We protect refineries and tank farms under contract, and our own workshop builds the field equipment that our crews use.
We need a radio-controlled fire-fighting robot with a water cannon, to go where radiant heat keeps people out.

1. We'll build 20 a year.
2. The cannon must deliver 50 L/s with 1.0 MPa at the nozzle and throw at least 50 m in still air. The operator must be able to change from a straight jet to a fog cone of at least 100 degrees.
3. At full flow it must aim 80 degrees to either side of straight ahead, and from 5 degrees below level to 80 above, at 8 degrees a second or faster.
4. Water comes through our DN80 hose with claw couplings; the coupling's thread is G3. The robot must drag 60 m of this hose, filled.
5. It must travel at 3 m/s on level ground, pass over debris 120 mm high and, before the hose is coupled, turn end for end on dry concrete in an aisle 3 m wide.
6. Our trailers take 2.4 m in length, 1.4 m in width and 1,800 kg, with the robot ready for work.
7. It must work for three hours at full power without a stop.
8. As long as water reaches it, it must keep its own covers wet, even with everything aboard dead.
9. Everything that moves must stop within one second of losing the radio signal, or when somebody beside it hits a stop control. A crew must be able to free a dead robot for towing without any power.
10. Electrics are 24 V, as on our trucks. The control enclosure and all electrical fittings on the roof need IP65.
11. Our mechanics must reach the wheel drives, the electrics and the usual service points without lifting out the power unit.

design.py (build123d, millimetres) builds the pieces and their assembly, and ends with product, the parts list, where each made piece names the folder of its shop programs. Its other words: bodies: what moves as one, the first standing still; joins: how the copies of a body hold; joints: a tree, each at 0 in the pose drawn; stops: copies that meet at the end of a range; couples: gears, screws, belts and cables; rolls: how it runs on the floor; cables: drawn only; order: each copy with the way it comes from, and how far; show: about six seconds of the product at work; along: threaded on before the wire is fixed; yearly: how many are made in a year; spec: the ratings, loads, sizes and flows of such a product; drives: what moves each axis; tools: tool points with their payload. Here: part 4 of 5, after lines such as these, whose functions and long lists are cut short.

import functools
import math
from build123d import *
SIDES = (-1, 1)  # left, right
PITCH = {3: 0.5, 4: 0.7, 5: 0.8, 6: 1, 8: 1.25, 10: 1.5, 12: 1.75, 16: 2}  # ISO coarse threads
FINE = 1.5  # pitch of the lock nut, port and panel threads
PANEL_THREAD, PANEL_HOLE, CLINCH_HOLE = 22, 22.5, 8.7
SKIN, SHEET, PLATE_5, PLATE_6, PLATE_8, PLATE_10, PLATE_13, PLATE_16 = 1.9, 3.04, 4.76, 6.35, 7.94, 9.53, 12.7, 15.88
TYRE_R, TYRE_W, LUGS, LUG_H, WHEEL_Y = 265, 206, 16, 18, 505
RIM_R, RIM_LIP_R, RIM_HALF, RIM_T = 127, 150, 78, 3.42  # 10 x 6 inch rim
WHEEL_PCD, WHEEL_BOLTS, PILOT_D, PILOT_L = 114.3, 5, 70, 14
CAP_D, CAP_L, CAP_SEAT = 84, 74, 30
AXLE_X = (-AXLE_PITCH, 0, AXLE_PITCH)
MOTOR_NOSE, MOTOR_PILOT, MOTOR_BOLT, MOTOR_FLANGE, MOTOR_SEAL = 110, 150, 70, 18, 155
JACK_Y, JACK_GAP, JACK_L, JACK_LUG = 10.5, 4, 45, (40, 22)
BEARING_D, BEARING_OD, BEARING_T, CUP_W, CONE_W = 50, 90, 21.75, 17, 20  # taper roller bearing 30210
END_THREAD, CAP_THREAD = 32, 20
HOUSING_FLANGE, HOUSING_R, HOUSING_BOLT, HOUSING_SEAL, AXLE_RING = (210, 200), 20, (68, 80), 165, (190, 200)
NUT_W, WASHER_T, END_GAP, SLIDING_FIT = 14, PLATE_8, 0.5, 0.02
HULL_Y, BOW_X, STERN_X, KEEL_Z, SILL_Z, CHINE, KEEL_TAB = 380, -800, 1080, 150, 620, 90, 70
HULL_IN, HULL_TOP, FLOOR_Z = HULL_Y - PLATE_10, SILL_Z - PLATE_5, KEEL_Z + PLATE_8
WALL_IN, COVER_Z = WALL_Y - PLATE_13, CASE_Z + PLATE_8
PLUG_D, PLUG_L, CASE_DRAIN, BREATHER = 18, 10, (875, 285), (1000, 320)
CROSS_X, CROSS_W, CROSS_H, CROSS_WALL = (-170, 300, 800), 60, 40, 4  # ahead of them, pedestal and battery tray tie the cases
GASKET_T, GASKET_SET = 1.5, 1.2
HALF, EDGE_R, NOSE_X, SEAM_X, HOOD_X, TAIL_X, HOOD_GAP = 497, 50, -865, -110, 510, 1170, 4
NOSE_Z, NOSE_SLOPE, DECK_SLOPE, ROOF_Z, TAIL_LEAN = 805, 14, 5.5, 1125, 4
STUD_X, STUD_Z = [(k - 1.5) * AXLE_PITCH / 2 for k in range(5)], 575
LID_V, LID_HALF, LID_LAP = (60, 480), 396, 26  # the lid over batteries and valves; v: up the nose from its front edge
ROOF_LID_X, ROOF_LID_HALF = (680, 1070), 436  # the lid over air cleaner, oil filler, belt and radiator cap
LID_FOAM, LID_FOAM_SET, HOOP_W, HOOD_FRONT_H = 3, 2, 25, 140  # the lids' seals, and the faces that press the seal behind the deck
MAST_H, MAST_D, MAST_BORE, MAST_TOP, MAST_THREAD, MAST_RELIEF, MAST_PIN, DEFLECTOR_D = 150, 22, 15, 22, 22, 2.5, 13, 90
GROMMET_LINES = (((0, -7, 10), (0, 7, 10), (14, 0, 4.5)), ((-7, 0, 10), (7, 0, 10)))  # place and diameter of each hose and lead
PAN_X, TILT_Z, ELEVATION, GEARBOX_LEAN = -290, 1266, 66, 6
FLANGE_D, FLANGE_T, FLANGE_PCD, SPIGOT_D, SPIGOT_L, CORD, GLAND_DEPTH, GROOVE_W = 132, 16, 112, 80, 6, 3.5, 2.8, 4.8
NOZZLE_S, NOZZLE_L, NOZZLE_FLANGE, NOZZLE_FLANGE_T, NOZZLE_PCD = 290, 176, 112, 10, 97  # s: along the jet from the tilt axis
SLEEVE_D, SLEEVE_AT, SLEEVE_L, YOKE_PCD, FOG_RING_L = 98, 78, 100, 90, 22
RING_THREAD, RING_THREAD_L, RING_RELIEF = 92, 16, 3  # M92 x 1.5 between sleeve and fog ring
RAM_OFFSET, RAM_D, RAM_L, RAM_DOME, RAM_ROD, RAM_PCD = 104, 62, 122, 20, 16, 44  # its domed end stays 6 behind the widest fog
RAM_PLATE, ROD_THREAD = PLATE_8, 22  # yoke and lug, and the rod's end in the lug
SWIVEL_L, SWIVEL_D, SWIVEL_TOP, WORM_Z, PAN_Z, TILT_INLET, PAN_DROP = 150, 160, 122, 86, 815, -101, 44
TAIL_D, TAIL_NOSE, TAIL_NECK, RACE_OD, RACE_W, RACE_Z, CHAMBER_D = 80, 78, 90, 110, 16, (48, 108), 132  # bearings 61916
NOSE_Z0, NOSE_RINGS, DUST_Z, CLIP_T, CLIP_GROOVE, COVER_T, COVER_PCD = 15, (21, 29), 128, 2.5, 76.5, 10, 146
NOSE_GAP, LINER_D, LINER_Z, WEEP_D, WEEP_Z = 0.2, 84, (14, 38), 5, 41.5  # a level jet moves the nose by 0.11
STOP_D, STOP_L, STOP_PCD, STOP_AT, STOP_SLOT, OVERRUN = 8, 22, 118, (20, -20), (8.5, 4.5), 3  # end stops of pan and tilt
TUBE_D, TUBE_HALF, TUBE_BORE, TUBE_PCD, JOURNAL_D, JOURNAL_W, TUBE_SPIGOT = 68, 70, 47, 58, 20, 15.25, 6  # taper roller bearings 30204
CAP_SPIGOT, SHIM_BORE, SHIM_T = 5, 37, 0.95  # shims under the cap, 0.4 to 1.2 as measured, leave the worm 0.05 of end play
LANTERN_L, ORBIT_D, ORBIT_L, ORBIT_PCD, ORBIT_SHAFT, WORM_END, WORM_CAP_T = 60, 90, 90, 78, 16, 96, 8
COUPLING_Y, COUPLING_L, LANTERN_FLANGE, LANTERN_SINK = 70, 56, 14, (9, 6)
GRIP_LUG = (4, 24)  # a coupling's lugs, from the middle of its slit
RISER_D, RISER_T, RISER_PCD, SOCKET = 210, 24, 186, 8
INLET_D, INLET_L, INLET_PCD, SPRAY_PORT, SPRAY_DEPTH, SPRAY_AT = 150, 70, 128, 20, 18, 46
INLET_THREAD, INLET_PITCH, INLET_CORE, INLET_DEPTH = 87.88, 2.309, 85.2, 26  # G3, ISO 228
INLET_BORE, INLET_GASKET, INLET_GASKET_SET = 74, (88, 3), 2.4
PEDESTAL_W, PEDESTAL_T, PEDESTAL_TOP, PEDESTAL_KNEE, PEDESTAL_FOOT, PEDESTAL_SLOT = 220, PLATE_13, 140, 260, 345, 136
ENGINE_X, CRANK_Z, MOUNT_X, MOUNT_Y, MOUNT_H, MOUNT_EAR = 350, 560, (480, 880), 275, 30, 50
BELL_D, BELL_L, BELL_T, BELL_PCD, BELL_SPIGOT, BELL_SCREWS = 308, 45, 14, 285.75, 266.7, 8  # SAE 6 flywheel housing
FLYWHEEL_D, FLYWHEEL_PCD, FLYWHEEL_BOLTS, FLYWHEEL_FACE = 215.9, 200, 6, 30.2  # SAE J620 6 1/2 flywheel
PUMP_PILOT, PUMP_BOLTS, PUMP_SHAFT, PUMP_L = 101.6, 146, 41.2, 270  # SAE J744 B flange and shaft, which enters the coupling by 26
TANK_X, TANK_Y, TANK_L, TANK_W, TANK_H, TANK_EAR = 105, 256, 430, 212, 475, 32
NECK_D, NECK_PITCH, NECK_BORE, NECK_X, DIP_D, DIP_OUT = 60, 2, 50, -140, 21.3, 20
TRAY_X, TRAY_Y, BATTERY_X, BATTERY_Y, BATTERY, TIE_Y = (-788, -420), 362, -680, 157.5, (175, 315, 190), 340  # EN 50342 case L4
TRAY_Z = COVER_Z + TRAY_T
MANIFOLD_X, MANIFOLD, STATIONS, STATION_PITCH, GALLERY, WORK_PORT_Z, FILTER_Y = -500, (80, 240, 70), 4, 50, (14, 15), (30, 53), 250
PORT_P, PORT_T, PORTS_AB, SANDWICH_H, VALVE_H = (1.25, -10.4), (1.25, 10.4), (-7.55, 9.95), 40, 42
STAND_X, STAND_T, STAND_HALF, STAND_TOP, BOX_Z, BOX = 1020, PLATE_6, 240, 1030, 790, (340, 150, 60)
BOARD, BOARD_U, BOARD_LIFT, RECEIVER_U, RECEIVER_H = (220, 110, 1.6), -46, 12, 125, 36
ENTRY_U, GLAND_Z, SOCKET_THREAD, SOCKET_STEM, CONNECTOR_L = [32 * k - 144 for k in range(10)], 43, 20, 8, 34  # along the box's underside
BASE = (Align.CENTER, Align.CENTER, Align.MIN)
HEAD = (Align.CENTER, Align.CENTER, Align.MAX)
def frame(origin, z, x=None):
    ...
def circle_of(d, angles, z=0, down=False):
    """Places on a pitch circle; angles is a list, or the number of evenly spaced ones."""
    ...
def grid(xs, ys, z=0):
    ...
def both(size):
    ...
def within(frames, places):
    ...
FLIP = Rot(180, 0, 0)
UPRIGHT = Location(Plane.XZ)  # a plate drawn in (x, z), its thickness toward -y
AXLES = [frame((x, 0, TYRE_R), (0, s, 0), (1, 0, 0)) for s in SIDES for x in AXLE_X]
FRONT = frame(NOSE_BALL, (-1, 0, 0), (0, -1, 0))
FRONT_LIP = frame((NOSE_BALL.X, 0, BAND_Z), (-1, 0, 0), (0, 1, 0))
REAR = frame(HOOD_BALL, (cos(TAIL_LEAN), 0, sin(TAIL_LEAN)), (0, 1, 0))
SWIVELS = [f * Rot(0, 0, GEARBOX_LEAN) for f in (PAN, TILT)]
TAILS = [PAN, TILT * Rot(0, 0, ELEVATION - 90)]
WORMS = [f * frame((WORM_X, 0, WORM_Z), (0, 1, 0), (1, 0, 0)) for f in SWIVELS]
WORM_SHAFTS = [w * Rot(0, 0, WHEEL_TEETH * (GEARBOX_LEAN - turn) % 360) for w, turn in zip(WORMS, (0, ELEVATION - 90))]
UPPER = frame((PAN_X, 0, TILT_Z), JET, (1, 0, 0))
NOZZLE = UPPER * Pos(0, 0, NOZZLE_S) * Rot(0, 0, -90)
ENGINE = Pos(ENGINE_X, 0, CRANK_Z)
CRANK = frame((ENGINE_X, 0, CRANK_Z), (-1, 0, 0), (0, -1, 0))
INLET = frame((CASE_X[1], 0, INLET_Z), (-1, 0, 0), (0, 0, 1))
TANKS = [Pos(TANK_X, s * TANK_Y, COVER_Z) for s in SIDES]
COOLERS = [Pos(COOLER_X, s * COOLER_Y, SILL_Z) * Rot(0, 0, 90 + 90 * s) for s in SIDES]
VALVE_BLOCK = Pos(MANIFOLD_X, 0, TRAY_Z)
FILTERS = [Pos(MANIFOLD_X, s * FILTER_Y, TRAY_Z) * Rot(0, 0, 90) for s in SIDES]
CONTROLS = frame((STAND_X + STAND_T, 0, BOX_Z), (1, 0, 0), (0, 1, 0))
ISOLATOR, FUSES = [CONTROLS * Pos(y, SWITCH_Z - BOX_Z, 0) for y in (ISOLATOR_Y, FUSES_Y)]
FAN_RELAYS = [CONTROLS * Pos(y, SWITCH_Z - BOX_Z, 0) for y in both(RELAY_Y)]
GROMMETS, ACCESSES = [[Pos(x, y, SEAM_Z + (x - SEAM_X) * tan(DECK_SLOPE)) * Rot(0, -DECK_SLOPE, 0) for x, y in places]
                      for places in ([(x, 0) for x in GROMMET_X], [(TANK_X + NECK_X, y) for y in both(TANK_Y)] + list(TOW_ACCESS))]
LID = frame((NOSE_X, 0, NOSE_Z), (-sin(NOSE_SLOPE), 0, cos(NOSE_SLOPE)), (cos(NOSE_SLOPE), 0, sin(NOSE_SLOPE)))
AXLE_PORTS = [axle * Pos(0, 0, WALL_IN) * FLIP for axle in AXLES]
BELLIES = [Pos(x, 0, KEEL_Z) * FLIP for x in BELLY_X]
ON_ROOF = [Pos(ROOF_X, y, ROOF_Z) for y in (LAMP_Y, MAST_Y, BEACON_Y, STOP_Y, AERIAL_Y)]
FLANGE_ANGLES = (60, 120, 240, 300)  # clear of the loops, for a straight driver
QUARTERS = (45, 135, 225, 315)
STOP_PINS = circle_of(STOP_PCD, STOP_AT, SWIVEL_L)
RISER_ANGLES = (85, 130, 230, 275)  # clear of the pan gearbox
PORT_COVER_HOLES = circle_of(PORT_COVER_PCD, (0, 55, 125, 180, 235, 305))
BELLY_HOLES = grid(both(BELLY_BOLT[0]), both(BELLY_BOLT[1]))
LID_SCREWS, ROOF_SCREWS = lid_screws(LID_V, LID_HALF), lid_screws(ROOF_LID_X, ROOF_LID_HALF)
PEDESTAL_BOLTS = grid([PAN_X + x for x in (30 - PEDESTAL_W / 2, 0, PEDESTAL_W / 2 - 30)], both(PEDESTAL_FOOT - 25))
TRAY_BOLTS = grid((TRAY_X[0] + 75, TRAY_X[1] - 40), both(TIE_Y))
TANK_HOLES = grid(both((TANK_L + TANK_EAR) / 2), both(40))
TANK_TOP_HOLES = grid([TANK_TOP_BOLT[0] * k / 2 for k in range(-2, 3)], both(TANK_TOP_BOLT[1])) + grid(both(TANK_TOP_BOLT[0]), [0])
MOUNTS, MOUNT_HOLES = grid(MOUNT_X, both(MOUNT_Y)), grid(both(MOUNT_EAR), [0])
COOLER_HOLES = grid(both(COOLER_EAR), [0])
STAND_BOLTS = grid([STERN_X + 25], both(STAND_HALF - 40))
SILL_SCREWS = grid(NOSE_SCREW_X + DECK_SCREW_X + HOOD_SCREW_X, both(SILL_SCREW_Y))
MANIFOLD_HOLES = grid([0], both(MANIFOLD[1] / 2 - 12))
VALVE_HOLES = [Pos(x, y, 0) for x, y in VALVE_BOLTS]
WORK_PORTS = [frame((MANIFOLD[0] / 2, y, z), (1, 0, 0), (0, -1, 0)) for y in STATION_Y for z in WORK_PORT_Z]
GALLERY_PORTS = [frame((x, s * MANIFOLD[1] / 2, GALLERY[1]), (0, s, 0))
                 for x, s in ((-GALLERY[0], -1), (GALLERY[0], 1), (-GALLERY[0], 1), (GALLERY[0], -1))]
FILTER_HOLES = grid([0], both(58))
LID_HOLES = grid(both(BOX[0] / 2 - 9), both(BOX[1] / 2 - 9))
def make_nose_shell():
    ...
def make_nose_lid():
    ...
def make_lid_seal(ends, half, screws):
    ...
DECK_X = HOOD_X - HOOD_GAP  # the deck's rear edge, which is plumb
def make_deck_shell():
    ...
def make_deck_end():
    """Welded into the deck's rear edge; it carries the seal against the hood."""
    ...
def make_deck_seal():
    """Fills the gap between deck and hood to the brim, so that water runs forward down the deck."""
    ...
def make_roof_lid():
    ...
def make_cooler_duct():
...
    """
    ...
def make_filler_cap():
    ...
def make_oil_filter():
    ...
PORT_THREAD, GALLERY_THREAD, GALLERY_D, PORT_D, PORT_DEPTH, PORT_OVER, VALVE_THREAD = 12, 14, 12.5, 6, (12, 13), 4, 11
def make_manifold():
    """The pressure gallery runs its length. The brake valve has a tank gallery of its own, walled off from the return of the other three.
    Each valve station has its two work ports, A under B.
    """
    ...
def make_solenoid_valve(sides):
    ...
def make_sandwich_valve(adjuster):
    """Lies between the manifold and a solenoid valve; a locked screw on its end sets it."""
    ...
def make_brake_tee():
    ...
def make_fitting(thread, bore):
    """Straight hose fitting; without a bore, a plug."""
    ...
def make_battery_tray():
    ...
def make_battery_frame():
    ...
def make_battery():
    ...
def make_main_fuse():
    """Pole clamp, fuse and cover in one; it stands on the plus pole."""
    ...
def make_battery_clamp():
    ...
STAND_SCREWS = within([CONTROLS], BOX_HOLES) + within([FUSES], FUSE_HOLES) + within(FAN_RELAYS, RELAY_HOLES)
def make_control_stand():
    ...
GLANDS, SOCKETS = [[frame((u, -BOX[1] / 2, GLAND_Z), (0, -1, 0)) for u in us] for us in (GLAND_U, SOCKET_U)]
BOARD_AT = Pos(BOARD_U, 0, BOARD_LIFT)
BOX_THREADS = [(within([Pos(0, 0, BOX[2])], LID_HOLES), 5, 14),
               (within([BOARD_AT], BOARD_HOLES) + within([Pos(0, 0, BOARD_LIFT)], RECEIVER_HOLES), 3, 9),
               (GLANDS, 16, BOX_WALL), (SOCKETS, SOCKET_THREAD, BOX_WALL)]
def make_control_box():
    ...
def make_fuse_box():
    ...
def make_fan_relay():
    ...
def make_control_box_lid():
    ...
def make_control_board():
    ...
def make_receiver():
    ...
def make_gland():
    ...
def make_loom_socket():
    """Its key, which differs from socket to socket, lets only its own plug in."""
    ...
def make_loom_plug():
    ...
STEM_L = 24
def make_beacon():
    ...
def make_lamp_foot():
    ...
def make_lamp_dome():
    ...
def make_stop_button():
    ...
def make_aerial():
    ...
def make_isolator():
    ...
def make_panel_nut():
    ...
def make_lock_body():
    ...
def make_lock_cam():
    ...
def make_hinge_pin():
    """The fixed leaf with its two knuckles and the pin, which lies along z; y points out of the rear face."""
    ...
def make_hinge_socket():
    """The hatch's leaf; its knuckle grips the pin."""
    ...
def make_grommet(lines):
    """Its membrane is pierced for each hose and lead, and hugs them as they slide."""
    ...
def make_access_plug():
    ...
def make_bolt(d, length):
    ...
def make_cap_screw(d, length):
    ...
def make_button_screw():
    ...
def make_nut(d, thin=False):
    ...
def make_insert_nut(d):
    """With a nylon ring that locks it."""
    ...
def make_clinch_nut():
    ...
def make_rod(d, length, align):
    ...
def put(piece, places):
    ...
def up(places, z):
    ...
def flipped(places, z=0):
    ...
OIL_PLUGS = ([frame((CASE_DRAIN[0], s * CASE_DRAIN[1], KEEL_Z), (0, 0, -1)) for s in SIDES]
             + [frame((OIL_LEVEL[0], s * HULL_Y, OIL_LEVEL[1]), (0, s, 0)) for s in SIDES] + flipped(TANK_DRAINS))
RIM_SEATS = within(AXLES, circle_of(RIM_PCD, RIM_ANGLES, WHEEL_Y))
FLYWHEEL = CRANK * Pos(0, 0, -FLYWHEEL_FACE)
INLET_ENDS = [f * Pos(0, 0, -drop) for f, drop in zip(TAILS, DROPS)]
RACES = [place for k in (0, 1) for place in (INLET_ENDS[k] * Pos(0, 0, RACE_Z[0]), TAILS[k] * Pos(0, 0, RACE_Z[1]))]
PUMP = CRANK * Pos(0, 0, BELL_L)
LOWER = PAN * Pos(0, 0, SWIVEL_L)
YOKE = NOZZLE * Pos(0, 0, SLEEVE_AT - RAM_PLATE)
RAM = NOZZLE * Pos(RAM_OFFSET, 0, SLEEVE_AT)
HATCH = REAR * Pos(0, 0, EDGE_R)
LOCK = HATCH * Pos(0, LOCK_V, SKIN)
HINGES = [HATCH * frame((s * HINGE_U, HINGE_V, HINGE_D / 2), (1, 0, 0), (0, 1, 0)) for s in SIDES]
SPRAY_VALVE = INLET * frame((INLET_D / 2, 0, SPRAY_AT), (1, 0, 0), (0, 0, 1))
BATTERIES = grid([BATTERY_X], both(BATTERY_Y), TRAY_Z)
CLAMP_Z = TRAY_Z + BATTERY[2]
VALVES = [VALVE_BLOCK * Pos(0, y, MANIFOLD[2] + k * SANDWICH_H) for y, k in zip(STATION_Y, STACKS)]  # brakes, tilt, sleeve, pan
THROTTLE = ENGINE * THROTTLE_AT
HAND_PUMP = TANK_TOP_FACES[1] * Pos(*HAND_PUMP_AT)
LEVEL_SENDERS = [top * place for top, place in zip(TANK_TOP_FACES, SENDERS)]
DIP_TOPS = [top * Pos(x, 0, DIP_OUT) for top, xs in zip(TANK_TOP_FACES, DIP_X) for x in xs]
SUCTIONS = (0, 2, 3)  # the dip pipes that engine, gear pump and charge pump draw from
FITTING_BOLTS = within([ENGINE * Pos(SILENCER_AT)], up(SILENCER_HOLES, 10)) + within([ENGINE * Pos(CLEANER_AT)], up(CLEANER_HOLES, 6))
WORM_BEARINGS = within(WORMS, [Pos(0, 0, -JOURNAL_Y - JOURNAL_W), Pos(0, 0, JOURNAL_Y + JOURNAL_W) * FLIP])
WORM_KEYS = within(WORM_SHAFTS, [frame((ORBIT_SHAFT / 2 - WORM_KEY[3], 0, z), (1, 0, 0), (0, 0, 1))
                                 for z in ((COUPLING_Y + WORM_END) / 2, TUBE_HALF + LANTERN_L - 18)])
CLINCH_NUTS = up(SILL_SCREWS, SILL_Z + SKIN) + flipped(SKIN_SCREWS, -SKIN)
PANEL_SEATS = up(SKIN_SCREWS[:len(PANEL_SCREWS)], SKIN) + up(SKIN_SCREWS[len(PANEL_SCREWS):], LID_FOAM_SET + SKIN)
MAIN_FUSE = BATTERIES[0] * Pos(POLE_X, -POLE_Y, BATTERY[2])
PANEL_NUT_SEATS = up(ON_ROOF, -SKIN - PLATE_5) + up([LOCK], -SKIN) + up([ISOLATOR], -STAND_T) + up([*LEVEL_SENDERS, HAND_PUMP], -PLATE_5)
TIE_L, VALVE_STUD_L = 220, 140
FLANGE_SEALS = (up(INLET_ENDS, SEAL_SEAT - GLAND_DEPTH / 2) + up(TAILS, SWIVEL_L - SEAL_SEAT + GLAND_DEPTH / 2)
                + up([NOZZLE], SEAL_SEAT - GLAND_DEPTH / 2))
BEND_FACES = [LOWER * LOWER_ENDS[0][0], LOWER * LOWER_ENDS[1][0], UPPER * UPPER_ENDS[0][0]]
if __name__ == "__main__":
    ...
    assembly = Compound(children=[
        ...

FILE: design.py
        *put(make_bolt(8, 16), within(AXLE_PORTS, up(PORT_COVER_HOLES, GASKET_SET + PLATE_6))),  # Port bolt
        *put(make_belly_plate(), BELLIES),  # Belly plate
        *put(make_bolt(8, 12), within(BELLIES, up(BELLY_HOLES, PLATE_5))),  # Belly bolt
        *put(make_oil_plug(), OIL_PLUGS),  # Oil plug
        *put(make_breather(), grid(BREATHER[:1], both(BREATHER[1]), COVER_Z)),  # Breather
        *put(make_rim_half(), flipped(AXLES, WHEEL_Y) + up(AXLES, WHEEL_Y)),  # Rim half
        *put(make_tyre(), [Pos(x, s * WHEEL_Y, TYRE_R) * UPRIGHT for s in SIDES for x in AXLE_X]),  # Tyre
        *put(make_bolt(8, 20), up(RIM_SEATS, RIM_T)),  # Rim bolt
        *put(make_insert_nut(8), flipped(RIM_SEATS, -RIM_T)),  # Rim nut
        *put(make_wheel_ring(), up(AXLES, WHEEL_Y + RIM_T)),  # Wheel ring
        *put(make_bolt(12, 30), within(AXLES, circle_of(WHEEL_PCD, WHEEL_BOLTS, WHEEL_Y + RIM_T + PLATE_8))),  # Wheel bolt
        *put(make_hub_cap(), up(AXLES, WHEEL_Y)),  # Hub cap
        *put(make_cap_screw(8, 35), up(AXLES, WHEEL_Y + CAP_SEAT)),  # Hub cap screw

        Pos(PAN_X, 0, COVER_Z) * make_pedestal(),  # Pedestal-1
        *put(make_bolt(8, 22), up(PEDESTAL_BOLTS, COVER_Z + PEDESTAL_T)),  # Pedestal bolt
        Pos() * make_main_pipe(),  # Main pipe-1
        SPOOL * make_spool_pipe(),  # Spool pipe-1
        INLET_STUB * make_inlet_stub(),  # Inlet stub-1
        *put(make_pipe_coupling(), GRIPS),  # Pipe coupling
        *put(make_coupling_sleeve(), GRIPS),  # Coupling sleeve
        *put(make_cap_screw(8, 45), within(GRIPS, GRIP_SCREWS)),  # Coupling screw
        Pos(PAN_X, 0, PEDESTAL_Z) * make_riser_flange(),  # Riser flange-1
        *put(make_bolt(10, 35), within([RISER], circle_of(RISER_PCD, RISER_ANGLES))),  # Riser bolt
        INLET * make_inlet_flange(),  # Inlet flange-1
        *put(make_bolt(10, 25), within([INLET], circle_of(INLET_PCD, QUARTERS, -PLATE_8, True))),  # Inlet bolt
        INLET * Pos(0, 0, INLET_DEPTH + INLET_GASKET_SET - INLET_GASKET[1]) * make_ring(INLET_BORE, *INLET_GASKET),  # Inlet gasket-1
        INLET * make_inlet_coupling(),  # Inlet coupling-1
        INLET * make_hose_coupling(),  # Hose coupling-1
        SPRAY_VALVE * make_spray_valve(),  # Spray valve-1

        *put(make_engine_mount(), up(MOUNTS, COVER_Z)),  # Engine mount
        *put(make_bolt(8, 12), within(up(MOUNTS, COVER_Z + 3), MOUNT_HOLES)),  # Mount bolt
        ENGINE * make_engine(),  # Engine-1
        *put(make_bolt(10, 25), up(MOUNTS, COVER_Z + MOUNT_H + FOOT_T)),  # Engine bolt
        THROTTLE * make_throttle_actuator(),  # Throttle actuator-1
        *put(make_cap_screw(6, 16), within([THROTTLE], up(THROTTLE_HOLES, 6))),  # Throttle screw
        FLYWHEEL * make_flywheel_coupling(),  # Flywheel coupling-1
        CRANK * make_bell_housing(),  # Bell housing-1
        *put(make_bolt(8, 25), within([FLYWHEEL], circle_of(FLYWHEEL_PCD, FLYWHEEL_BOLTS, 10))),  # Flywheel bolt
        *put(make_cap_screw(10, 30), within([CRANK], circle_of(BELL_PCD, BELL_ANGLES, BELL_T))),  # Bell screw
        PUMP * make_drive_pump(),  # Drive pump-1
        *put(make_bolt(12, 35), within([PUMP], circle_of(PUMP_BOLTS, 2, 16))),  # Pump bolt
        PUMP * Pos(0, 0, PUMP_L) * make_gear_pump(),  # Gear pump-1
        *put(make_bolt(10, 25), within([PUMP], circle_of(GEAR_PUMP_BOLTS, (90, 270), PUMP_L + 12))),  # Gear pump bolt
        ENGINE * Pos(SILENCER_AT) * make_silencer(),  # Silencer-1
        ENGINE * Pos(CLEANER_AT) * make_air_cleaner(),  # Air cleaner-1
        *put(make_bolt(8, 20), FITTING_BOLTS),  # Engine fitting bolt
        COOLERS[0] * make_cooler(cap=True),  # Radiator-1
        COOLERS[1] * make_cooler(cap=False),  # Oil cooler-1
        *put(make_duct_seal(), COOLERS),  # Duct seal
        *put(make_bolt(8, 22), within(COOLERS, up(COOLER_HOLES, 6))),  # Cooler bolt
        *put(make_insert_nut(8), flipped(within(COOLERS, COOLER_HOLES), -PLATE_5) + flipped(STAND_BOLTS, HULL_TOP)),  # Fender nut
        *put(make_tank_floor(), TANKS[:1] + flipped(TANKS[1:], PLATE_8)),  # Tank floor
        *put(make_tank_wall(), within(up(TANKS, PLATE_8), [Rot(0, 0, 0), Rot(0, 0, 180)])),  # Tank wall
        *put(make_tank_rim(), up(TANKS, PLATE_8 + TANK_H)),  # Tank rim
        *put(make_tank_gasket(), up(TANKS, TANK_TOP - GASKET_SET)),  # Tank gasket
        TANKS[0] * Pos(0, 0, TANK_TOP) * make_fuel_tank_top(),  # Fuel tank top-1
        TANKS[1] * Pos(0, 0, TANK_TOP) * make_oil_tank_top(),  # Oil tank top-1
        *put(make_bolt(8, 14), within(TANK_TOP_FACES, TANK_TOP_HOLES)),  # Tank top bolt
        *put(make_filler_neck(), within(TANK_TOP_FACES, [Pos(NECK_X, 0, 0)])),  # Filler neck
        *put(make_filler_cap(), within(TANK_TOP_FACES, [Pos(NECK_X, 0, NECK_L)])),  # Filler cap
        *put(make_dip_pipe(), DIP_TOPS),  # Dip pipe
        *put(make_strainer(), up([DIP_TOPS[k] for k in SUCTIONS], -DIP_L)),  # Strainer
        *put(make_level_sender(), LEVEL_SENDERS),  # Level sender
        HAND_PUMP * make_hand_pump(),  # Hand pump-1
        *put(make_bolt(8, 16), within(TANKS, up(TANK_HOLES, PLATE_8))),  # Tank bolt
        Pos(0, 0, COVER_Z) * make_battery_tray(),  # Battery tray-1
        Pos(BATTERY_X, 0, TRAY_Z) * make_battery_frame(),  # Battery frame-1
        *put(make_bolt(8, 20), up(TRAY_BOLTS, TRAY_Z)),  # Tray bolt
        *put(make_battery(), BATTERIES),  # Battery
        MAIN_FUSE * make_main_fuse(),  # Main fuse-1
        Pos(BATTERY_X, 0, CLAMP_Z) * make_battery_clamp(),  # Battery clamp-1
        *put(make_rod(8, TIE_L, HEAD), grid([BATTERY_X], both(TIE_Y), COVER_Z + END_GAP + TIE_L)),  # Tie rod
        *put(make_nut(8), grid([BATTERY_X], both(TIE_Y), TRAY_Z)),  # Tie nut
        *put(make_insert_nut(8), grid([BATTERY_X], both(TIE_Y), CLAMP_Z + PLATE_6)),  # Clamp nut
        VALVE_BLOCK * make_manifold(),  # Manifold-1
        *put(make_cap_screw(8, 80), within([VALVE_BLOCK], up(MANIFOLD_HOLES, MANIFOLD[2]))),  # Manifold screw
        VALVES[3] * Pos(0, 0, -2 * SANDWICH_H) * make_sandwich_valve(22),  # Relief valve-1
        *put(make_sandwich_valve(14), up(VALVES[1:], -SANDWICH_H)),  # Flow regulator
        VALVES[0] * make_solenoid_valve([1]),  # Brake valve-1
        *put(make_solenoid_valve(SIDES), VALVES[1:]),  # Solenoid valve
        *put(make_cap_screw(5, 50), within(VALVES[:1], up(VALVE_HOLES, VALVE_H))),  # Brake valve screw
        *put(make_cap_screw(5, 90), within(VALVES[1:3], up(VALVE_HOLES, VALVE_H))),  # Valve screw
        *put(make_rod(5, VALVE_STUD_L, HEAD), within(VALVES[3:], up(VALVE_HOLES, VALVE_H + 8))),  # Valve stud
        *put(make_nut(5), within(VALVES[3:], up(VALVE_HOLES, VALVE_H))),  # Valve nut
        VALVE_BLOCK * WORK_PORTS[0] * make_brake_tee(),  # Brake tee-1
        VALVE_BLOCK * WORK_PORTS[1] * make_fitting(PORT_THREAD, 0),  # Work port plug-1
        *put(make_fitting(PORT_THREAD, PORT_D), within([VALVE_BLOCK], WORK_PORTS[2:])),  # Work port fitting
        *put(make_fitting(GALLERY_THREAD, 9), within([VALVE_BLOCK], GALLERY_PORTS)),  # Gallery fitting
        *put(make_oil_filter(), FILTERS),  # Oil filter
        *put(make_bolt(8, 16), within(FILTERS, up(FILTER_HOLES, 8))),  # Filter bolt

        Pos() * make_control_stand(),  # Control stand-1
        *put(make_bolt(8, 22), up(STAND_BOLTS, SILL_Z + STAND_T)),  # Stand bolt

        CONTROLS * make_control_box(),  # Control box-1
        *put(make_cap_screw(6, 10), up(STAND_SCREWS, 4)),  # Box screw
        CONTROLS * BOARD_AT * make_control_board(),  # Control board-1
        CONTROLS * Pos(RECEIVER_U, 0, BOARD_LIFT) * make_receiver(),  # Radio receiver-1
        *put(make_cap_screw(3, 8), within([CONTROLS], up(BOX_THREADS[1][0], BOARD[2]))),  # Board screw
        *put(make_gland(), within([CONTROLS], GLANDS)),  # Cable gland
        *put(make_loom_socket(), within([CONTROLS], SOCKETS)),  # Loom socket
        *put(make_loom_plug(), within([CONTROLS], SOCKETS)),  # Loom plug
        CONTROLS * Pos(0, 0, BOX[2]) * make_control_box_lid(),  # Control box lid-1
        *put(make_cap_screw(5, 16), within([CONTROLS], up(LID_HOLES, BOX[2] + 5))),  # Lid screw
        ISOLATOR * make_isolator(),  # Isolator-1
        FUSES * make_fuse_box(),  # Fuse box-1
        *put(make_fan_relay(), FAN_RELAYS),  # Fan relay

        SWIVELS[0] * make_pan_housing(),  # Pan housing-1
        SWIVELS[1] * make_swivel_housing(),  # Swivel housing-1
        *put(make_seal_liner(), up(INLET_ENDS, LINER_Z[0])),  # Seal liner
        *put(make_grease_nipple(), within(SWIVELS, [NIPPLE])),  # Grease nipple
        *put(make_swivel_cover(), SWIVELS),  # Swivel cover
        *put(make_cap_screw(6, 25), within(SWIVELS, circle_of(COVER_PCD, QUARTERS, COVER_TOP))),  # Swivel cover screw
        TAILS[0] * make_pan_tail(),  # Pan tail-1
        TAILS[1] * make_swivel_tail(),  # Swivel tail-1
        *put(make_rod(STOP_D, STOP_L, BASE), [f * p * FLIP for f, p in zip(TAILS, STOP_PINS)]),  # Stop pin
        RACES[0] * Pos(0, 0, RACE_W) * make_pan_spacer(),  # Pan spacer-1
        *put(make_race(RACE_OD, 95.2), RACES),  # Swivel bearing outer ring
        *put(make_race(TAIL_D, 95), RACES),  # Swivel bearing inner ring
        *put(make_worm_wheel(), [f * Pos(0, 0, WORM_Z) for f in TAILS]),  # Worm wheel
        *put(make_key(*TAIL_KEY[:3]), within(TAILS, [frame((TAIL_D / 2 - TAIL_KEY[3], 0, WORM_Z), (1, 0, 0), (0, 0, 1))])),  # Wheel key
        *put(make_circlip(), up(INLET_ENDS, CLIP_Z)),  # Circlip
        *put(make_o_ring(72), within(INLET_ENDS, [Pos(0, 0, z) for z in NOSE_RINGS])),  # Swivel O-ring
        *put(make_o_ring(84), up(TAILS, DUST_Z)),  # Dust O-ring
        *put(make_o_ring(73), FLANGE_SEALS),  # Flange O-ring
        *put(make_worm(), WORM_SHAFTS),  # Worm
        *put(make_worm_cup(), WORM_BEARINGS),  # Worm bearing outer ring
        *put(make_worm_cone(), WORM_BEARINGS),  # Worm bearing inner ring
        *put(make_key(*WORM_KEY[:3]), WORM_KEYS),  # Worm key
        *put(make_worm_coupling(), up(WORM_SHAFTS, COUPLING_Y)),  # Worm coupling
        *put(make_motor_lantern(), up(WORMS, TUBE_HALF)),  # Motor lantern
        *put(make_cap_screw(5, 65), within(WORMS, circle_of(TUBE_PCD, 4, TUBE_HALF + LANTERN_L - LANTERN_SINK[1]))),  # Lantern screw
        *put(make_monitor_motor(), up(WORMS, TUBE_HALF + LANTERN_L)),  # Monitor motor
        *put(make_monitor_motor_shaft(), up(WORM_SHAFTS, TUBE_HALF + LANTERN_L)),  # Monitor motor shaft
        *put(make_cap_screw(6, 100), within(WORMS, circle_of(ORBIT_PCD, QUARTERS, TUBE_HALF + LANTERN_L + ORBIT_L))),  # Monitor motor screw
        *put(make_ring(SHIM_BORE, TUBE_BORE - 0.1, SHIM_T), up(WORMS, CAP_SPIGOT - TUBE_HALF)),  # Worm shim
        *put(make_worm_cap(), flipped(WORMS, -TUBE_HALF)),  # Worm cap
        *put(make_cap_screw(5, 20), within(WORMS, circle_of(TUBE_PCD, 4, -TUBE_HALF - WORM_CAP_T, True))),  # Worm cap screw
        *put(make_angle_sensor(), flipped(WORMS, -TUBE_HALF - WORM_CAP_T)),  # Angle sensor
        *put(make_sensor_rotor(), WORM_SHAFTS),  # Sensor rotor
        *put(make_cap_screw(8, 40), within([RISER], circle_of(FLANGE_PCD, FLANGE_ANGLES, -RISER_T, True))),  # Swivel foot screw
        LOWER * make_lower_bend(),  # Lower bend-1
        UPPER * make_upper_bend(),  # Upper bend-1
        *put(make_cap_screw(8, 30), within(BEND_FACES, circle_of(FLANGE_PCD, FLANGE_ANGLES, -FLANGE_T, True))),  # Bend screw
        NOZZLE * make_nozzle_body(),  # Nozzle body-1
        NOZZLE * Pos(0, 0, SPIDER_Z) * make_spider(),  # Spider-1
        NOZZLE * make_baffle(),  # Baffle-1
        NOZZLE * Pos(0, 0, SPIDER_Z) * FLIP * make_insert_nut(10),  # Baffle nut-1
        NOZZLE * Pos(0, 0, SLEEVE_RING_Z) * make_o_ring(74),  # Sleeve O-ring-1
        NOZZLE * Pos(0, 0, NOZZLE_FLANGE_T) * make_ram_lug(),  # Ram lug-1
        *put(make_cap_screw(6, 30), within([NOZZLE], circle_of(NOZZLE_PCD, QUARTERS, NOZZLE_FLANGE_T + RAM_PLATE))),  # Nozzle screw
        NOZZLE * Pos(0, 0, SLEEVE_AT) * make_sleeve(),  # Sleeve-1
        NOZZLE * Pos(0, 0, SLEEVE_AT + SLEEVE_L - RING_THREAD_L) * make_fog_ring(),  # Fog ring-1
        YOKE * make_sleeve_yoke(),  # Sleeve yoke-1
        *put(make_cap_screw(4, 16), within([YOKE], circle_of(YOKE_PCD, QUARTERS, down=True))),  # Yoke screw
        RAM * make_ram(),  # Ram-1
        *put(make_cap_screw(6, 20), within([RAM], circle_of(RAM_PCD, QUARTERS, -RAM_PLATE, True))),  # Ram screw
        NOZZLE * Pos(RAM_OFFSET, 0, 0) * make_ram_rod(),  # Ram rod-1
        NOZZLE * Pos(RAM_OFFSET, 0, NOZZLE_FLANGE_T) * FLIP * make_insert_nut(10),  # Ram nut-1

        Pos() * make_nose_shell(),  # Nose shell-1
        FRONT * make_nose_front(),  # Nose front-1
        *put(make_nose_corner(), ball_places(FRONT, 90 - NOSE_SLOPE) + ball_places(FRONT_LIP, LIP_TURNS[0])),  # Nose corner
        LID * make_lid_seal(LID_V, LID_HALF, LID_SCREWS),  # Nose lid seal-1
        LID * Pos(0, 0, LID_FOAM_SET) * make_nose_lid(),  # Nose lid-1
        Pos() * make_deck_shell(),  # Deck shell-1
        Location(Plane.YZ.offset(DECK_X - SKIN)) * make_deck_end(),  # Deck end-1
        Location(Plane.YZ.offset(DECK_X)) * make_deck_seal(),  # Deck seal-1
        GROMMETS[0] * make_grommet(GROMMET_LINES[0]),  # Grommet-1
        GROMMETS[1] * make_grommet(GROMMET_LINES[1]),  # Rear grommet-1
        *put(make_access_plug(), ACCESSES),  # Access plug
        Pos() * make_hood_shell(),  # Hood shell-1
        Location(Plane.YZ.offset(HOOD_X)) * make_hood_front(),  # Hood front-1
        Pos(0, 0, ROOF_Z - SKIN) * make_roof_plate(),  # Roof plate-1
        Pos(0, 0, ROOF_Z) * make_lid_seal(ROOF_LID_X, ROOF_LID_HALF, ROOF_SCREWS),  # Roof lid seal-1
        Pos(0, 0, ROOF_Z + LID_FOAM_SET) * make_roof_lid(),  # Roof lid-1
        *put(make_cooler_duct(), COOLERS),  # Cooler duct
        REAR * make_hood_rear(),  # Hood rear-1
        *put(make_hood_corner(), ball_places(REAR, 90 - TAIL_LEAN)),  # Hood corner
        *put(make_clinch_nut(), CLINCH_NUTS),  # Clinch nut
        *put(make_cap_screw(6, 16), flipped(SILL_SCREWS, HULL_TOP)),  # Sill screw
        HATCH * make_rear_panel(),  # Rear panel-1
        *put(make_button_screw(), PANEL_SEATS),  # Panel screw
        HATCH * make_hatch(),  # Hatch-1
        *put(make_hinge_pin(), HINGES),  # Hinge pin
        *put(make_hinge_socket(), HINGES),  # Hinge socket
        LOCK * make_lock_body(),  # Lock body-1
        LOCK * make_lock_cam(),  # Lock cam-1
        ON_ROOF[0] * make_lamp_foot(),  # Lamp foot-1
        ON_ROOF[0] * make_lamp_dome(),  # Lamp dome-1
        ON_ROOF[1] * make_spray_mast(),  # Spray mast-1
        ON_ROOF[1] * Pos(0, 0, MAST_H) * make_deflector(),  # Deflector-1
        ON_ROOF[2] * make_beacon(),  # Beacon-1
        ON_ROOF[3] * make_stop_button(),  # Stop button-1
        ON_ROOF[4] * make_aerial(),  # Aerial-1
        *put(make_panel_nut(), PANEL_NUT_SEATS),  # Panel nut
    ])


# --- product

RED, YELLOW, BLACK, GREY = "#c4101c paint", "#e6a012 paint", "black paint", "grey paint"
S235, DC01, ALU, A356, STAINLESS = "mild steel S235", "steel DC01", "aluminium 6061-T6", "aluminium A356", "stainless steel 304"


def made(material, finish, *names, **more):
    return {name: {"folder": name.lower().replace(" ", "_"), "material": material, "finish": finish, **more} for name in names}


def standard(size, *names):
    return {name: {"bought": size} for name in names}


def bought(name, material, finish, grams, *threads):
    return {"bought": name, "material": material, "finish": finish, "grams": grams,
            **({"threads": [t for group in threads for t in group]} if threads else {})}


def threads(places, d, depth, pitch=None, male=False):
    return [{"male": male, "d": d, "pitch": pitch or PITCH[d], "from": tuple(p.position), "to": tuple((p * Pos(0, 0, -depth)).position)}
            for p in places]


def stem(d, length, pitch=FINE):
    return threads([Pos()], d, length, pitch, True)


def n(name, *numbers):
    return [f"{name}-{k}" for k in numbers]


def nth(name, k, count):
    """The k-th set of count copies, from k = 0."""
    return n(name, *range(k * count + 1, (k + 1) * count + 1))


def every(name, count):
    return nth(name, 0, count)


def way(place, x=0, y=0, z=1):
    return tuple(round(v, 6) for v in (place * Pos(x, y, z)).position - place.position)


def at(place, x=0, y=0, z=0):
    return tuple(round(v, 3) for v in (place * Pos(x, y, z)).position)


def step(copies, source=None, travel=60, **more):
    return {"put": [copies] if isinstance(copies, str) else copies, **({"from": source, "travel": travel} if source else {}), **more}


def group(name, *steps):
    return {"group": name, "steps": list(steps)}


TOP, UNDER, AHEAD, BEHIND = (0, 0, 1), (0, 0, -1), (-1, 0, 0), (1, 0, 0)
OUT, IN = [(0, s, 0) for s in SIDES], [(0, -s, 0) for s in SIDES]
WHEELS = [f"{side} {place} wheel" for side in ("left", "right") for place in ("front", "middle", "rear")]
DRIVES, AXES = ("left drive", "right drive"), ("pan", "tilt")
# what sits on each axle's spline, the outboard piece first
AXLE_ROWS = [row for k in (0, 1) for row in (n("Axle spacer", 2 * k + 1) + n("Sprocket", 4 * k + 1), n("Sprocket", 4 * k + 2, 4 * k + 3),
             n("Axle spacer", 2 * k + 2) + n("Sprocket", 4 * k + 4))]
HOUSINGS, TAIL_PIPES = ("Pan housing-1", "Swivel housing-1"), ("Pan tail-1", "Swivel tail-1")
TAPER, BALL = "taper roller bearing 30210, 50 x 90 x 21.75", "ball bearing 61916-2RS, 80 x 110 x 16"
WORM_TAPER = "taper roller bearing 30204, 20 x 47 x 15.25"
DRIVE_MOTOR = "orbital wheel motor 400 cm3, 28 MPa, 1500 N m, shaft DIN 5480 W45, with spring-applied disc brake"
MONITOR_MOTOR = "orbital motor 32 cm3, 10 MPa, 40 N m"
SENSOR = "multi-turn magnetic angle sensor 5 V, 0.5 to 4.5 V in 24 turns, hollow shaft 6 with flat, M16 x 1.5, IP67"
CONNECTOR = "keyed bayonet connector, 8 poles, 16 A, IP67: panel socket M20 x 1.5 and plug potted onto its leads"
RAM_NAME, BOX_NAME = "hydraulic cylinder 25/16, stroke 30, 10 MPa", "die-cast enclosure 340 x 150 x 65, IP66"
HINGE_NAME, LOCK_NAME = "weld-on torque hinge 10 x 66, 3 N m", "cam lock 22 x 12 with knob, quarter turn"
GRIP_NAME = "axially restrained grip coupling for 88.9 pipe, 95 wide, 16 bar, stainless with epdm sleeve"
LAMP_NAME, CLAWS = "signal lamp 24 V 3 W, green, IP65", "pair of fire hose claw couplings DN80, male thread G3 and hose tail"

pieces = {
    **made(S235, BLACK, "Hull floor", "Hull side", "Case wall", "Jack lug", "Crossmember", "Bow plate", "Stern plate", "Tow eye", "Fender",
           "Left chain cover", "Right chain cover", "Pedestal",
           "Battery tray", "Battery frame", "Battery clamp", "Control stand", "Axle ring", "Service plate", "Port cover", "Belly plate"),
    **made(S235, RED, "Roof plate", "Wheel ring"),
    **made("rubber NBR", "black rubber", "Service gasket", "Port gasket", "Tank gasket"),
    **made(S235, GREY, "Tank floor", "Tank wall", "Tank rim", "Fuel tank top", "Oil tank top", "Dip pipe"),
    **made(S235, GREY, "Filler neck", threads=threads([Pos(0, 0, NECK_L)], NECK_D, NECK_THREAD_L, NECK_PITCH, True)),
    **made(DC01, RED, "Front apron", "Rear apron", "Side apron", "Apron corner", "Nose shell", "Nose front", "Nose corner", "Deck shell",
           "Deck end", "Hood shell", "Hood front", "Hood rear", "Hood corner", "Hatch", "Rear panel", "Nose lid", "Roof lid", "Cooler duct"),
    **made("structural steel S355", RED, "Rim half"),
    **made(S235, YELLOW, "Front band", "Rear band", "Side band"),
    **made(A356, "polished aluminium", "Front rail", "Rear rail"),
    **made("ductile iron", BLACK, "Axle housing"),
    **made("alloy steel 42CrMo4", "blackened steel", "Stub axle",
           threads=threads([Pos(0, 0, RELIEF_Y - RELIEF_V)], BEARING_D, NUT_W + 2, FINE, True)),
    **made("alloy steel 42CrMo4", "steel", "Worm"),
    **made("steel C45", "zinc steel", "Axle spacer", "Pan spacer", "Worm coupling"),
    **made(S235, "zinc steel", "End washer"),
    **made(ALU, RED, "Hub cap", "Swivel cover", "Motor lantern", "Worm cap", "Nozzle body"),
    **made(ALU, RED, "Sleeve", threads=threads([Pos(0, 0, SLEEVE_L)], RING_THREAD, RING_THREAD_L - RING_RELIEF, FINE, True)),
    **made(ALU, "#202024 paint", "Fog ring", threads=threads([FLIP], RING_THREAD, RING_THREAD_L - RING_RELIEF, FINE)),
    **made(ALU, "#202024 paint", "Deflector", threads=threads([Pos(0, 0, 1)], 10, MAST_PIN + 1)),
    **made(ALU, "aluminium", "Manifold", "Seal liner"),
    **made(A356, RED, "Pan housing", "Swivel housing", "Lower bend", "Upper bend"),
    **made(A356, "aluminium", "Bell housing"),
    **made(STAINLESS, "stainless steel", "Main pipe", "Spool pipe", "Inlet stub", "Riser flange", "Inlet flange", "Spider", "Baffle"),
    **made(STAINLESS, RED, "Pan tail", "Swivel tail", "Sleeve yoke", "Ram lug"),
    **made("brass C360", "#7a2420 paint", "Spray mast",
           threads=threads([Pos(0, 0, -MAST_RELIEF)], PANEL_THREAD, MAST_THREAD - MAST_RELIEF, FINE, True)
           + threads([Pos(0, 0, MAST_H)], 10, MAST_PIN - MAST_RELIEF, male=True)),
    **made("FR4", "green", "Control board"),

    "Tyre": bought("lug tyre 21 x 8-10, 10 ply, foam filled, 850 kg", "rubber NR", "black rubber", 29000),
    "Bearing cup": bought(TAPER, "bearing steel 100Cr6", "ground steel", 178),
    "Bearing cone": bought(TAPER, "bearing steel 100Cr6", "ground steel", 362),
    "Axle seal": bought("rotary shaft seal 70 x 90 x 10, type AS, nbr", "rubber NBR", "black rubber", 55),
    "Lock nut": bought("self-locking shaft nut GUK M50 x 1.5, 70 x 14", "steel", "blackened steel", 180,
                       threads([Pos(0, 0, NUT_W)], BEARING_D, NUT_W, FINE)),
    "Wheel key": bought("parallel key DIN 6885 A 10 x 6 x 40, low form", "steel C45", "steel", 18),
    "Worm key": bought("parallel key DIN 6885 A 5 x 5 x 20", "steel C45", "steel", 4),
    "Sprocket": bought("sprocket 20B-1, 16 teeth, hardened, hub broached 45 x 1.25 x 34", "steel C45", "steel", 4200),
    "Motor sprocket": bought("sprocket for two chains 20B-1, 16 teeth, hardened, hub DIN 5480 N45", "steel C45", "steel", 6900),
    "Motor chain": bought("roller chain 20B-1, simplex, 34 pitches", "steel", "grey steel", 4000),
    "Middle chain": bought("roller chain 20B-1, simplex, 36 pitches", "steel", "grey steel", 4230),
    "Axle chain": bought("roller chain 20B-1, simplex, 54 pitches", "steel", "grey steel", 6350),
    "Oil plug": bought("taper screw plug DIN 906 M18 x 1.5", "steel", "zinc steel", 16, stem(PLUG_D, PLUG_L)),
    "Breather": bought("breather plug M18 x 1.5 with splash cap", "brass", "brass", 85, stem(PLUG_D, PLUG_L)),
    "Drive motor": bought(DRIVE_MOTOR, "cast iron", GREY, 28000),
    "Drive motor shaft": bought(DRIVE_MOTOR, "steel", "steel", 2100, threads([Pos(0, 0, MOTOR_END - END_GAP)], 16, END_THREAD)),
    "Inlet coupling": bought(CLAWS, "aluminium", "aluminium", 1700, threads([Pos(0, 0, INLET_DEPTH)], INLET_THREAD, INLET_DEPTH, INLET_PITCH, True)),
    "Hose coupling": bought(CLAWS, "aluminium", "aluminium", 900),
    "Inlet gasket": bought("flat gasket 88 x 74 x 3 for G3, epdm", "rubber EPDM", "black rubber", 6),
    "Pipe coupling": bought(GRIP_NAME, STAINLESS, "stainless steel", 950, threads(GRIP_THREADS, 8, GRIP_LUG[1] - GRIP_LUG[0])),
    "Coupling sleeve": bought(GRIP_NAME, "rubber EPDM", "black rubber", 150),
    "Spray valve": bought("solenoid valve 24 V 10 W, normally open, with strainer, M20 x 1.5, 16 bar", "brass", "brass", 520, stem(SPRAY_PORT, 14)),
    "Engine": bought("diesel engine, four cylinders, water-cooled, 30 kW at 2400 rpm, SAE 6, "
                     "with all-speed governor, fuel filter, 24 V starter and glow plugs with their relays, 40 A alternator, fuel solenoid, "
                     "booted terminals and senders for speed, coolant and oil pressure",
                     "cast iron", "#3a4a5c paint", 215000, *[threads(*row) for row in ENGINE_THREADS]),
    "Throttle actuator": bought("rotary throttle actuator 24 V 1.5 A, proportional, 2 N m, spring return to idle, IP67", "steel", BLACK, 950),
    "Engine mount": bought("flanged fail-safe rubber engine mount 130 kg, 50 Shore A, M10", "steel and rubber", "black rubber", 350,
                           threads([Pos(0, 0, MOUNT_H)], 10, 16)),
    "Flywheel coupling": bought("elastic flywheel coupling SAE 6 1/2, 250 N m, hub splined SAE B 13 teeth", "steel", "blackened steel", 3800),
    "Drive pump": bought("tandem closed-loop piston pump 2 x 23 cm3, 28 MPa, SAE B, "
                         "with charge pump, bypass valves for towing and proportional controls 24 V 0.8 A",
                         "cast iron", BLACK, 34000, threads(circle_of(GEAR_PUMP_BOLTS, (90, 270), PUMP_L), 10, 20)),
    "Gear pump": bought("gear pump 8 cm3, 16 MPa, SAE A", "aluminium", "aluminium", 3200),
    "Silencer": bought("spark-arresting silencer 124 x 300, lagged", "steel", "grey steel", 5500),
    "Air cleaner": bought("dry air cleaner 132 x 260 with bracket", "steel", BLACK, 2400),
    "Radiator": bought("radiator 460 x 420 with pressure cap and guarded electric fan 24 V 350 W", "aluminium", BLACK, 15000),
    "Oil cooler": bought("oil cooler 460 x 420 with guarded electric fan 24 V 160 W", "aluminium", BLACK, 14000),
    "Duct seal": bought("self-adhesive epdm foam strip 15 x 6, 1.6 m", "foam", "black rubber", 20),
    "Deck seal": bought("self-adhesive closed-cell epdm foam strip 15 x 6, 1.8 m", "foam", "black rubber", 22),
    "Nose lid seal": bought("self-adhesive closed-cell epdm foam strip 26 x 3, 2.3 m", "foam", "black rubber", 25),
    "Roof lid seal": bought("self-adhesive closed-cell epdm foam strip 26 x 3, 2.4 m", "foam", "black rubber", 26),
    "Strainer": bought("suction strainer 46 x 94, 125 um, 25 L/min, with clip for a 21.3 pipe", STAINLESS, "stainless steel", 110),
    "Level sender": bought("capacitive level sender for diesel and oil, 5 V, with thermistor, probe 16 x 460, M22 x 1.5 with seal, IP67",
                           "aluminium", "aluminium", 210, stem(PANEL_THREAD, STEM_L)),
    "Hand pump": bought("brake release hand pump 3.5 cm3 with pilot-reset valve, relief at 3 MPa, suction tube with gauze, M22 x 1.5 with seal",
                        "aluminium", "aluminium", 750, stem(PANEL_THREAD, STEM_L)),
    "Filler cap": bought("vented filler cap M60 x 2, with gasket", "steel", "zinc steel", 110, threads([Pos()], NECK_D, NECK_THREAD_L, NECK_PITCH)),
    "Oil filter": bought("spin-on oil filter 10 um, 60 L/min, 7 MPa, with foot and cold bypass at 0.3 MPa", "steel", "blue paint", 2200),
    "Solenoid valve": bought("4/3 solenoid valve NG6, closed centre, 24 V 1.2 A", "cast iron", "blackened steel", 1500),
    "Brake valve": bought("4/2 solenoid valve NG6, A to T at rest, 24 V 1.2 A", "cast iron", "blackened steel", 1200),
    "Relief valve": bought("sandwich relief valve NG6, P to T, 40 L/min, set to 4 MPa", "cast iron", "blackened steel", 1000),
    "Flow regulator": bought("sandwich flow regulator NG6 in P, compensated, 0.1 to 3 L/min", "cast iron", "blackened steel", 950),
    "Brake tee": bought("swivel run tee M12 x 1.5", "steel", "zinc steel", 50, stem(PORT_THREAD, 9)),
    "Work port plug": bought("screw plug M12 x 1.5", "steel", "zinc steel", 20, stem(PORT_THREAD, 9)),
    "Work port fitting": bought("straight hose fitting M12 x 1.5", "steel", "zinc steel", 28, stem(PORT_THREAD, 9)),
    "Gallery fitting": bought("straight hose fitting M14 x 1.5", "steel", "zinc steel", 34, stem(GALLERY_THREAD, 9)),
    "Battery": bought("lead-acid battery 12 V 90 Ah", "PP", "black plastic", 23000),
    "Main fuse": bought("battery pole clamp with 250 A fuse and cover", "PA6", "red plastic", 190),
    "Fuse box": bought("distribution box 24 V with feed stud for 35 mm2 and minus bar, IP66: fuses 50 A, 20 A, 15 A, 10 A",
                       "PA6", "black plastic", 260),
    "Fan relay": bought("sealed power relay 24 V 40 A, normally open, coil 0.15 A, with flange, IP67", "PA6", "black plastic", 60),
    "Control box": bought(BOX_NAME, "aluminium A380", GREY, 1550,
                          *[threads(places, d, depth, FINE if d >= 16 else None) for places, d, depth in BOX_THREADS]),
    "Control box lid": bought(BOX_NAME, "aluminium A380", GREY, 670),
    "Loom socket": bought(CONNECTOR, "PA6", "black plastic", 15, stem(SOCKET_THREAD, SOCKET_STEM)),
    "Loom plug": bought(CONNECTOR, "PA6", "black plastic", 20),
    "Radio receiver": bought("safety radio control receiver 433 MHz with feedback, 5 V, serial port, two monitored stop relays 24 V 16 A in series, "
                             "set to open after 0.2 s without signal",
                             "ABS", "black plastic", 160),
    "Isolator": bought("battery isolator switch 24 V 250 A", "PA6", "red plastic", 260, stem(PANEL_THREAD, STEM_L)),
    "Swivel bearing outer ring": bought(BALL, "bearing steel 100Cr6", "ground steel", 210),
    "Swivel bearing inner ring": bought(BALL, "bearing steel 100Cr6", "ground steel", 170),
    "Worm bearing outer ring": bought(WORM_TAPER, "bearing steel 100Cr6", "ground steel", 40),
    "Worm bearing inner ring": bought(WORM_TAPER, "bearing steel 100Cr6", "ground steel", 80),
    "Worm shim": bought("pack of shim rings DIN 988 37 x 47, of 0.1, 0.15, 0.2 and 0.5", "steel", "steel", 5),
    "Worm wheel": bought("throated worm wheel, module 3, 40 teeth, one start, right hand, CuSn12, bored 80 with keyway",
                         "phosphor bronze", "bronze", 1600),
    "Grease nipple": bought("grease nipple DIN 71412 A M6", "steel", "zinc steel", 3, stem(6, 5.5, PITCH[6])),
    "Circlip": bought("external circlip DIN 471 80 x 2.5", "spring steel", "blackened steel", 33) | {"flexible": True},
    "Monitor motor": bought(MONITOR_MOTOR, "cast iron", RED, 3300),
    "Monitor motor shaft": bought(MONITOR_MOTOR, "steel", "steel", 95),
    "Angle sensor": bought(SENSOR, "aluminium", "black plastic", 75, stem(16, 8)),
    "Sensor rotor": bought(SENSOR, "brass", "brass", 7),
    "Ram": bought(RAM_NAME, "aluminium", "#1c1e26 paint", 830, threads(circle_of(RAM_PCD, QUARTERS, down=True), 6, 14)),
    "Ram rod": bought(RAM_NAME, "stainless steel 304", "chrome", 220, threads([Pos(0, 0, NOZZLE_FLANGE_T + RAM_PLATE)], 10, ROD_THREAD, male=True)),
    "Grommet": bought("membrane grommet for a 60 hole, pierced for three lines", "rubber EPDM", "black rubber", 18),
    "Rear grommet": bought("membrane grommet for a 60 hole, pierced for two lines", "rubber EPDM", "black rubber", 18),
    "Access plug": bought("blanking plug for a 120 hole", "silicone", "#c4101c rubber", 50),
    "Hinge pin": bought(HINGE_NAME, S235, RED, 32),
    "Hinge socket": bought(HINGE_NAME, S235, RED, 15),
    "Lock body": bought(LOCK_NAME, "zinc", "chrome", 35, stem(PANEL_THREAD, 12)),
    "Lock cam": bought(LOCK_NAME, "steel", "chrome", 70),
    "Lamp foot": bought(LAMP_NAME, "PC", "#a01018 plastic", 90, stem(PANEL_THREAD, STEM_L)),
    "Lamp dome": bought(LAMP_NAME, "PC", "#0c3c3c plastic", 30),
    "Beacon": bought("flashing beacon 24 V 10 W, red, IP65", "PC", "#e01818 plastic", 320, stem(PANEL_THREAD, STEM_L)),
    "Stop button": bought("emergency stop button 22 mm, 60 mm mushroom, 1 NC 24 V 16 A, IP65", "PA6", "red plastic", 110, stem(PANEL_THREAD, STEM_L)),
    "Aerial": bought("puck aerial 433 MHz with TNC socket", "ABS", "black plastic", 60, stem(PANEL_THREAD, STEM_L)),
    "Panel nut": bought("panel nut M22 x 1.5", "brass", "nickel", 12, threads([Pos()], PANEL_THREAD, 5, FINE)),

    # Every screw and made thread without a locking nut goes in with thread locker;
    # the spray valve and all that enters a chain case or a tank, with thread sealant.
    **{name: {"bought": f"ORING {bore}x{CORD}", "material": "rubber NBR"}
       for name, bore in (("Swivel O-ring", 72), ("Flange O-ring", 73), ("Sleeve O-ring", 74), ("Dust O-ring", 84),
                          ("Motor O-ring", MOTOR_SEAL), ("Housing O-ring", HOUSING_SEAL))},
    **standard("GLAND M16", "Cable gland"),
    "Band stud": {"bought": "STUD M6x15", "finish": YELLOW},  # pressed in flush and painted over
    **standard("CLINCH M6", "Clinch nut"),
    **standard(f"ROD M8x{TIE_L}", "Tie rod"),
    **standard(f"ROD M5x{VALVE_STUD_L}", "Valve stud"),
    **standard("ISO7089 M16", "Housing washer"),
    **standard("ISO4035 M10", "Jack nut"),
    **standard("ISO4032 M5", "Valve nut"),
    **standard("ISO4032 M6", "Band nut"),
    **standard("ISO4032 M8", "Tie nut"),
    **standard("ISO7040 M8", "Clamp nut", "Fender nut", "Rim nut"),
    **{name: {"bought": "ISO7040 M10", "material": STAINLESS, "finish": "stainless steel"} for name in ("Baffle nut", "Ram nut")},
    **standard("ISO4017 M8x12", "Mount bolt", "Belly bolt"),
    **standard("ISO4017 M8x14", "Tank top bolt"),
    **standard("ISO4017 M8x16", "Rail bolt", "Filter bolt", "Service bolt", "Port bolt", "Tank bolt"),
    **standard("ISO4017 M8x20", "Engine fitting bolt", "Tray bolt", "Rim bolt"),
    **standard("ISO4017 M8x22", "Cooler bolt", "Stand bolt", "Pedestal bolt"),
    **standard("ISO4017 M8x25", "Flywheel bolt"),
    **standard("ISO4017 M10x25", "Inlet bolt", "Engine bolt", "Gear pump bolt"),
    **standard("ISO4017 M10x35", "Riser bolt"),
    **standard(f"ISO4017 M10x{JACK_L}", "Jack screw"),
    **standard("ISO4017 M12x30", "Motor bolt", "Wheel bolt"),
    **standard("ISO4017 M12x35", "Pump bolt"),
    **standard("ISO4017 M16x35", "End bolt"),
    **standard("ISO4017 M16x45", "Housing bolt"),
    **standard("ISO7380 M6x10", "Panel screw"),
    **standard("ISO4762 M3x8", "Board screw"),
    **standard("ISO4762 M4x16", "Yoke screw"),
    **standard("ISO4762 M5x16", "Lid screw"),
    **standard("ISO4762 M5x20", "Worm cap screw"),
    **standard("ISO4762 M5x50", "Brake valve screw"),
    **standard("ISO4762 M5x65", "Lantern screw"),
    **standard("ISO4762 M5x90", "Valve screw"),
    **standard("ISO4762 M6x10", "Box screw"),
    **standard("ISO4762 M6x16", "Sill screw", "Throttle screw"),
    **standard("ISO4762 M6x20", "Ram screw"),
    **standard("ISO4762 M6x25", "Swivel cover screw"),
    **standard("ISO4762 M6x30", "Nozzle screw"),
    **standard("ISO4762 M6x100", "Monitor motor screw"),
    **standard("ISO4762 M8x30", "Bend screw"),
    **standard("ISO4762 M8x35", "Hub cap screw"),
    **standard("ISO4762 M8x40", "Swivel foot screw"),
    "Coupling screw": {"bought": "ISO4762 M8x45", "material": STAINLESS, "finish": "stainless steel"},
    "Stop pin": {"bought": "ISO2338 8x22", "material": STAINLESS, "finish": "stainless steel"},
    **standard("ISO4762 M8x80", "Manifold screw"),
    **standard("ISO4762 M10x30", "Bell screw"),
}


def wheel_body(k):
    return [*n("Stub axle", k + 1), *n("Bearing cone", k + 1, k + 7), *n("Lock nut", k + 1), *AXLE_ROWS[k], *n("End washer", k + 1),
            *n("End bolt", k + 1), *n("Rim half", k + 1, k + 7), *n("Tyre", k + 1), *n("Wheel ring", k + 1),
            *[c for name in ("Rim bolt", "Rim nut", "Wheel bolt") for c in nth(name, k, WHEEL_BOLTS)],
            *n("Hub cap", k + 1), *n("Hub cap screw", k + 1)]


def swivel_case(k):
    return [HOUSINGS[k], *[f"{name}-{k + 1}" for name in ("Seal liner", "Grease nipple", "Swivel cover", "Motor lantern", "Monitor motor", "Worm cap",
            "Worm shim", "Angle sensor", "Flange O-ring")],
            *nth("Swivel bearing outer ring", k, 2), *nth("Worm bearing outer ring", k, 2),
            *[c for name in ("Swivel cover screw", "Lantern screw", "Monitor motor screw", "Worm cap screw") for c in nth(name, k, 4)]]


def swivel_tail(k):
    return [TAIL_PIPES[k], *[f"{name}-{k + 1}" for name in ("Worm wheel", "Wheel key", "Circlip", "Dust O-ring", "Stop pin")],
            *n("Flange O-ring", k + 3), *nth("Swivel bearing inner ring", k, 2), *nth("Swivel O-ring", k, 2)]


bodies = {
    "hull": ["Hull floor-1"],
    **{name: wheel_body(k) for k, name in enumerate(WHEELS)},
    **{name: [f"Drive motor shaft-{k + 1}", f"Motor sprocket-{k + 1}", f"End washer-{k + 7}", f"End bolt-{k + 7}"]
       for k, name in enumerate(DRIVES)},
    **{f"{name} worm": [f"Worm-{k + 1}", f"Worm coupling-{k + 1}", f"Monitor motor shaft-{k + 1}", f"Sensor rotor-{k + 1}",
                        *nth("Worm key", k, 2), *nth("Worm bearing inner ring", k, 2)] for k, name in enumerate(AXES)},
    "turret": [*swivel_tail(0), "Pan spacer-1", "Lower bend-1", *every("Bend screw", 8), *swivel_case(1)],
    "barrel": [*swivel_tail(1), "Upper bend-1", *nth("Bend screw", 2, 4), "Flange O-ring-5", "Nozzle body-1", "Spider-1", "Baffle-1", "Baffle nut-1",
               "Sleeve O-ring-1", "Ram lug-1", *every("Nozzle screw", 4), "Ram rod-1", "Ram nut-1"],
    "sleeve": ["Sleeve-1", "Fog ring-1", "Sleeve yoke-1", *every("Yoke screw", 4), "Ram-1", *every("Ram screw", 4)],
    "hatch": ["Hatch-1", *every("Hinge socket", 2), "Lock body-1", "Panel nut-6"],
    "lock": ["Lock cam-1"],
}


def joined(kind, one, others):
    return [[one, other, kind] for other in others]


NOSE_NUTS, DECK_NUTS, HOOD_NUTS, PANEL_NUTS, LID_NUTS, ROOF_NUTS = [n("Clinch nut", *range(a, b + 1))
    for a, b in ((1, 6), (7, 12), (13, 16), (17, 22), (23, 36), (37, 50))]
CHAIN_COVERS = ("Left chain cover-1", "Right chain cover-1")
TANK_TOPS, DIP_PIPES = ("Fuel tank top-1", "Oil tank top-1"), (n("Dip pipe", 1, 2), n("Dip pipe", 3, 4, 5, 6))
DECK_PLUGS = ["Grommet-1", "Rear grommet-1", *every("Access plug", len(ACCESSES))]
APRONS = ["Front apron-1", "Rear apron-1", *every("Side apron", 4)]

# The hull, the tanks and the aprons are MIG welded; the covers and the main pipe TIG welded and ground flush.
# The sides get their axle rings on the bench, and are welded to the floor from below.
joins = [
    *joined("weld", "Hull floor-1", [*every("Hull side", 2), *every("Case wall", 2), *every("Crossmember", len(CROSS_X)),
            "Bow plate-1", "Stern plate-1"]),
    *[j for k in (0, 1) for j in joined("weld", f"Hull side-{k + 1}", [CHAIN_COVERS[k], "Bow plate-1", "Stern plate-1", "Fender-1",
      *nth("Axle ring", k, 3), *nth("Jack lug", k, 3)])],
    *[[plate, end, "weld"] for k in (0, 1) for plate in (f"Case wall-{k + 1}", CHAIN_COVERS[k]) for end in ("Bow plate-1", "Stern plate-1")],
    *[[f"Case wall-{k + 1}", CHAIN_COVERS[k], "weld"] for k in (0, 1)],
    *joined("weld", "Bow plate-1", n("Tow eye", 1, 2)), *joined("weld", "Stern plate-1", n("Tow eye", 3, 4)),
    *joined("weld", "Fender-1", APRONS), *joined("weld", "Front apron-1", n("Nose corner", 3, 4)),
    *joined("weld", "Rear apron-1", every("Apron corner", 2)),
    *[j for k in (0, 1) for j in joined("press", f"Side band-{k + 1}", nth("Band stud", k, len(STUD_X)))],
    *[j for k in range(6) for j in joined("press", f"Axle housing-{k + 1}", [*n("Bearing cup", k + 1, k + 7), f"Axle seal-{k + 1}"])],
    *[[f"Stub axle-{k + 1}", f"Bearing cone-{k + 1}", "press"] for k in range(6)],
    # a tyre's beads are stretched over the seats, and the rim bolts draw both rim halves against them
    *[j for k in range(6) for j in joined("press", f"Tyre-{k + 1}", n("Rim half", k + 1, k + 7))],
    ["Main pipe-1", "Riser flange-1", "weld"], ["Inlet stub-1", "Inlet flange-1", "weld"],
    *joined("clamp", "Pipe coupling-1", ["Main pipe-1", "Spool pipe-1"]), *joined("clamp", "Pipe coupling-2", ["Spool pipe-1", "Inlet stub-1"]),
    ["Battery tray-1", "Battery frame-1", "weld"],
    *[[plate, wall, "weld"] for k in (0, 1) for plate in (f"Tank floor-{k + 1}", f"Tank rim-{k + 1}") for wall in nth("Tank wall", k, 2)],
    *[[*nth("Tank wall", k, 2), "weld"] for k in (0, 1)],
    *[j for k in (0, 1) for j in joined("weld", TANK_TOPS[k], [f"Filler neck-{k + 1}", *DIP_PIPES[k]])],
    *[[f"Strainer-{k + 1}", f"Dip pipe-{pipe + 1}", "clamp"] for k, pipe in enumerate(SUCTIONS)],
    ["Main fuse-1", "Battery-1", "clamp"],
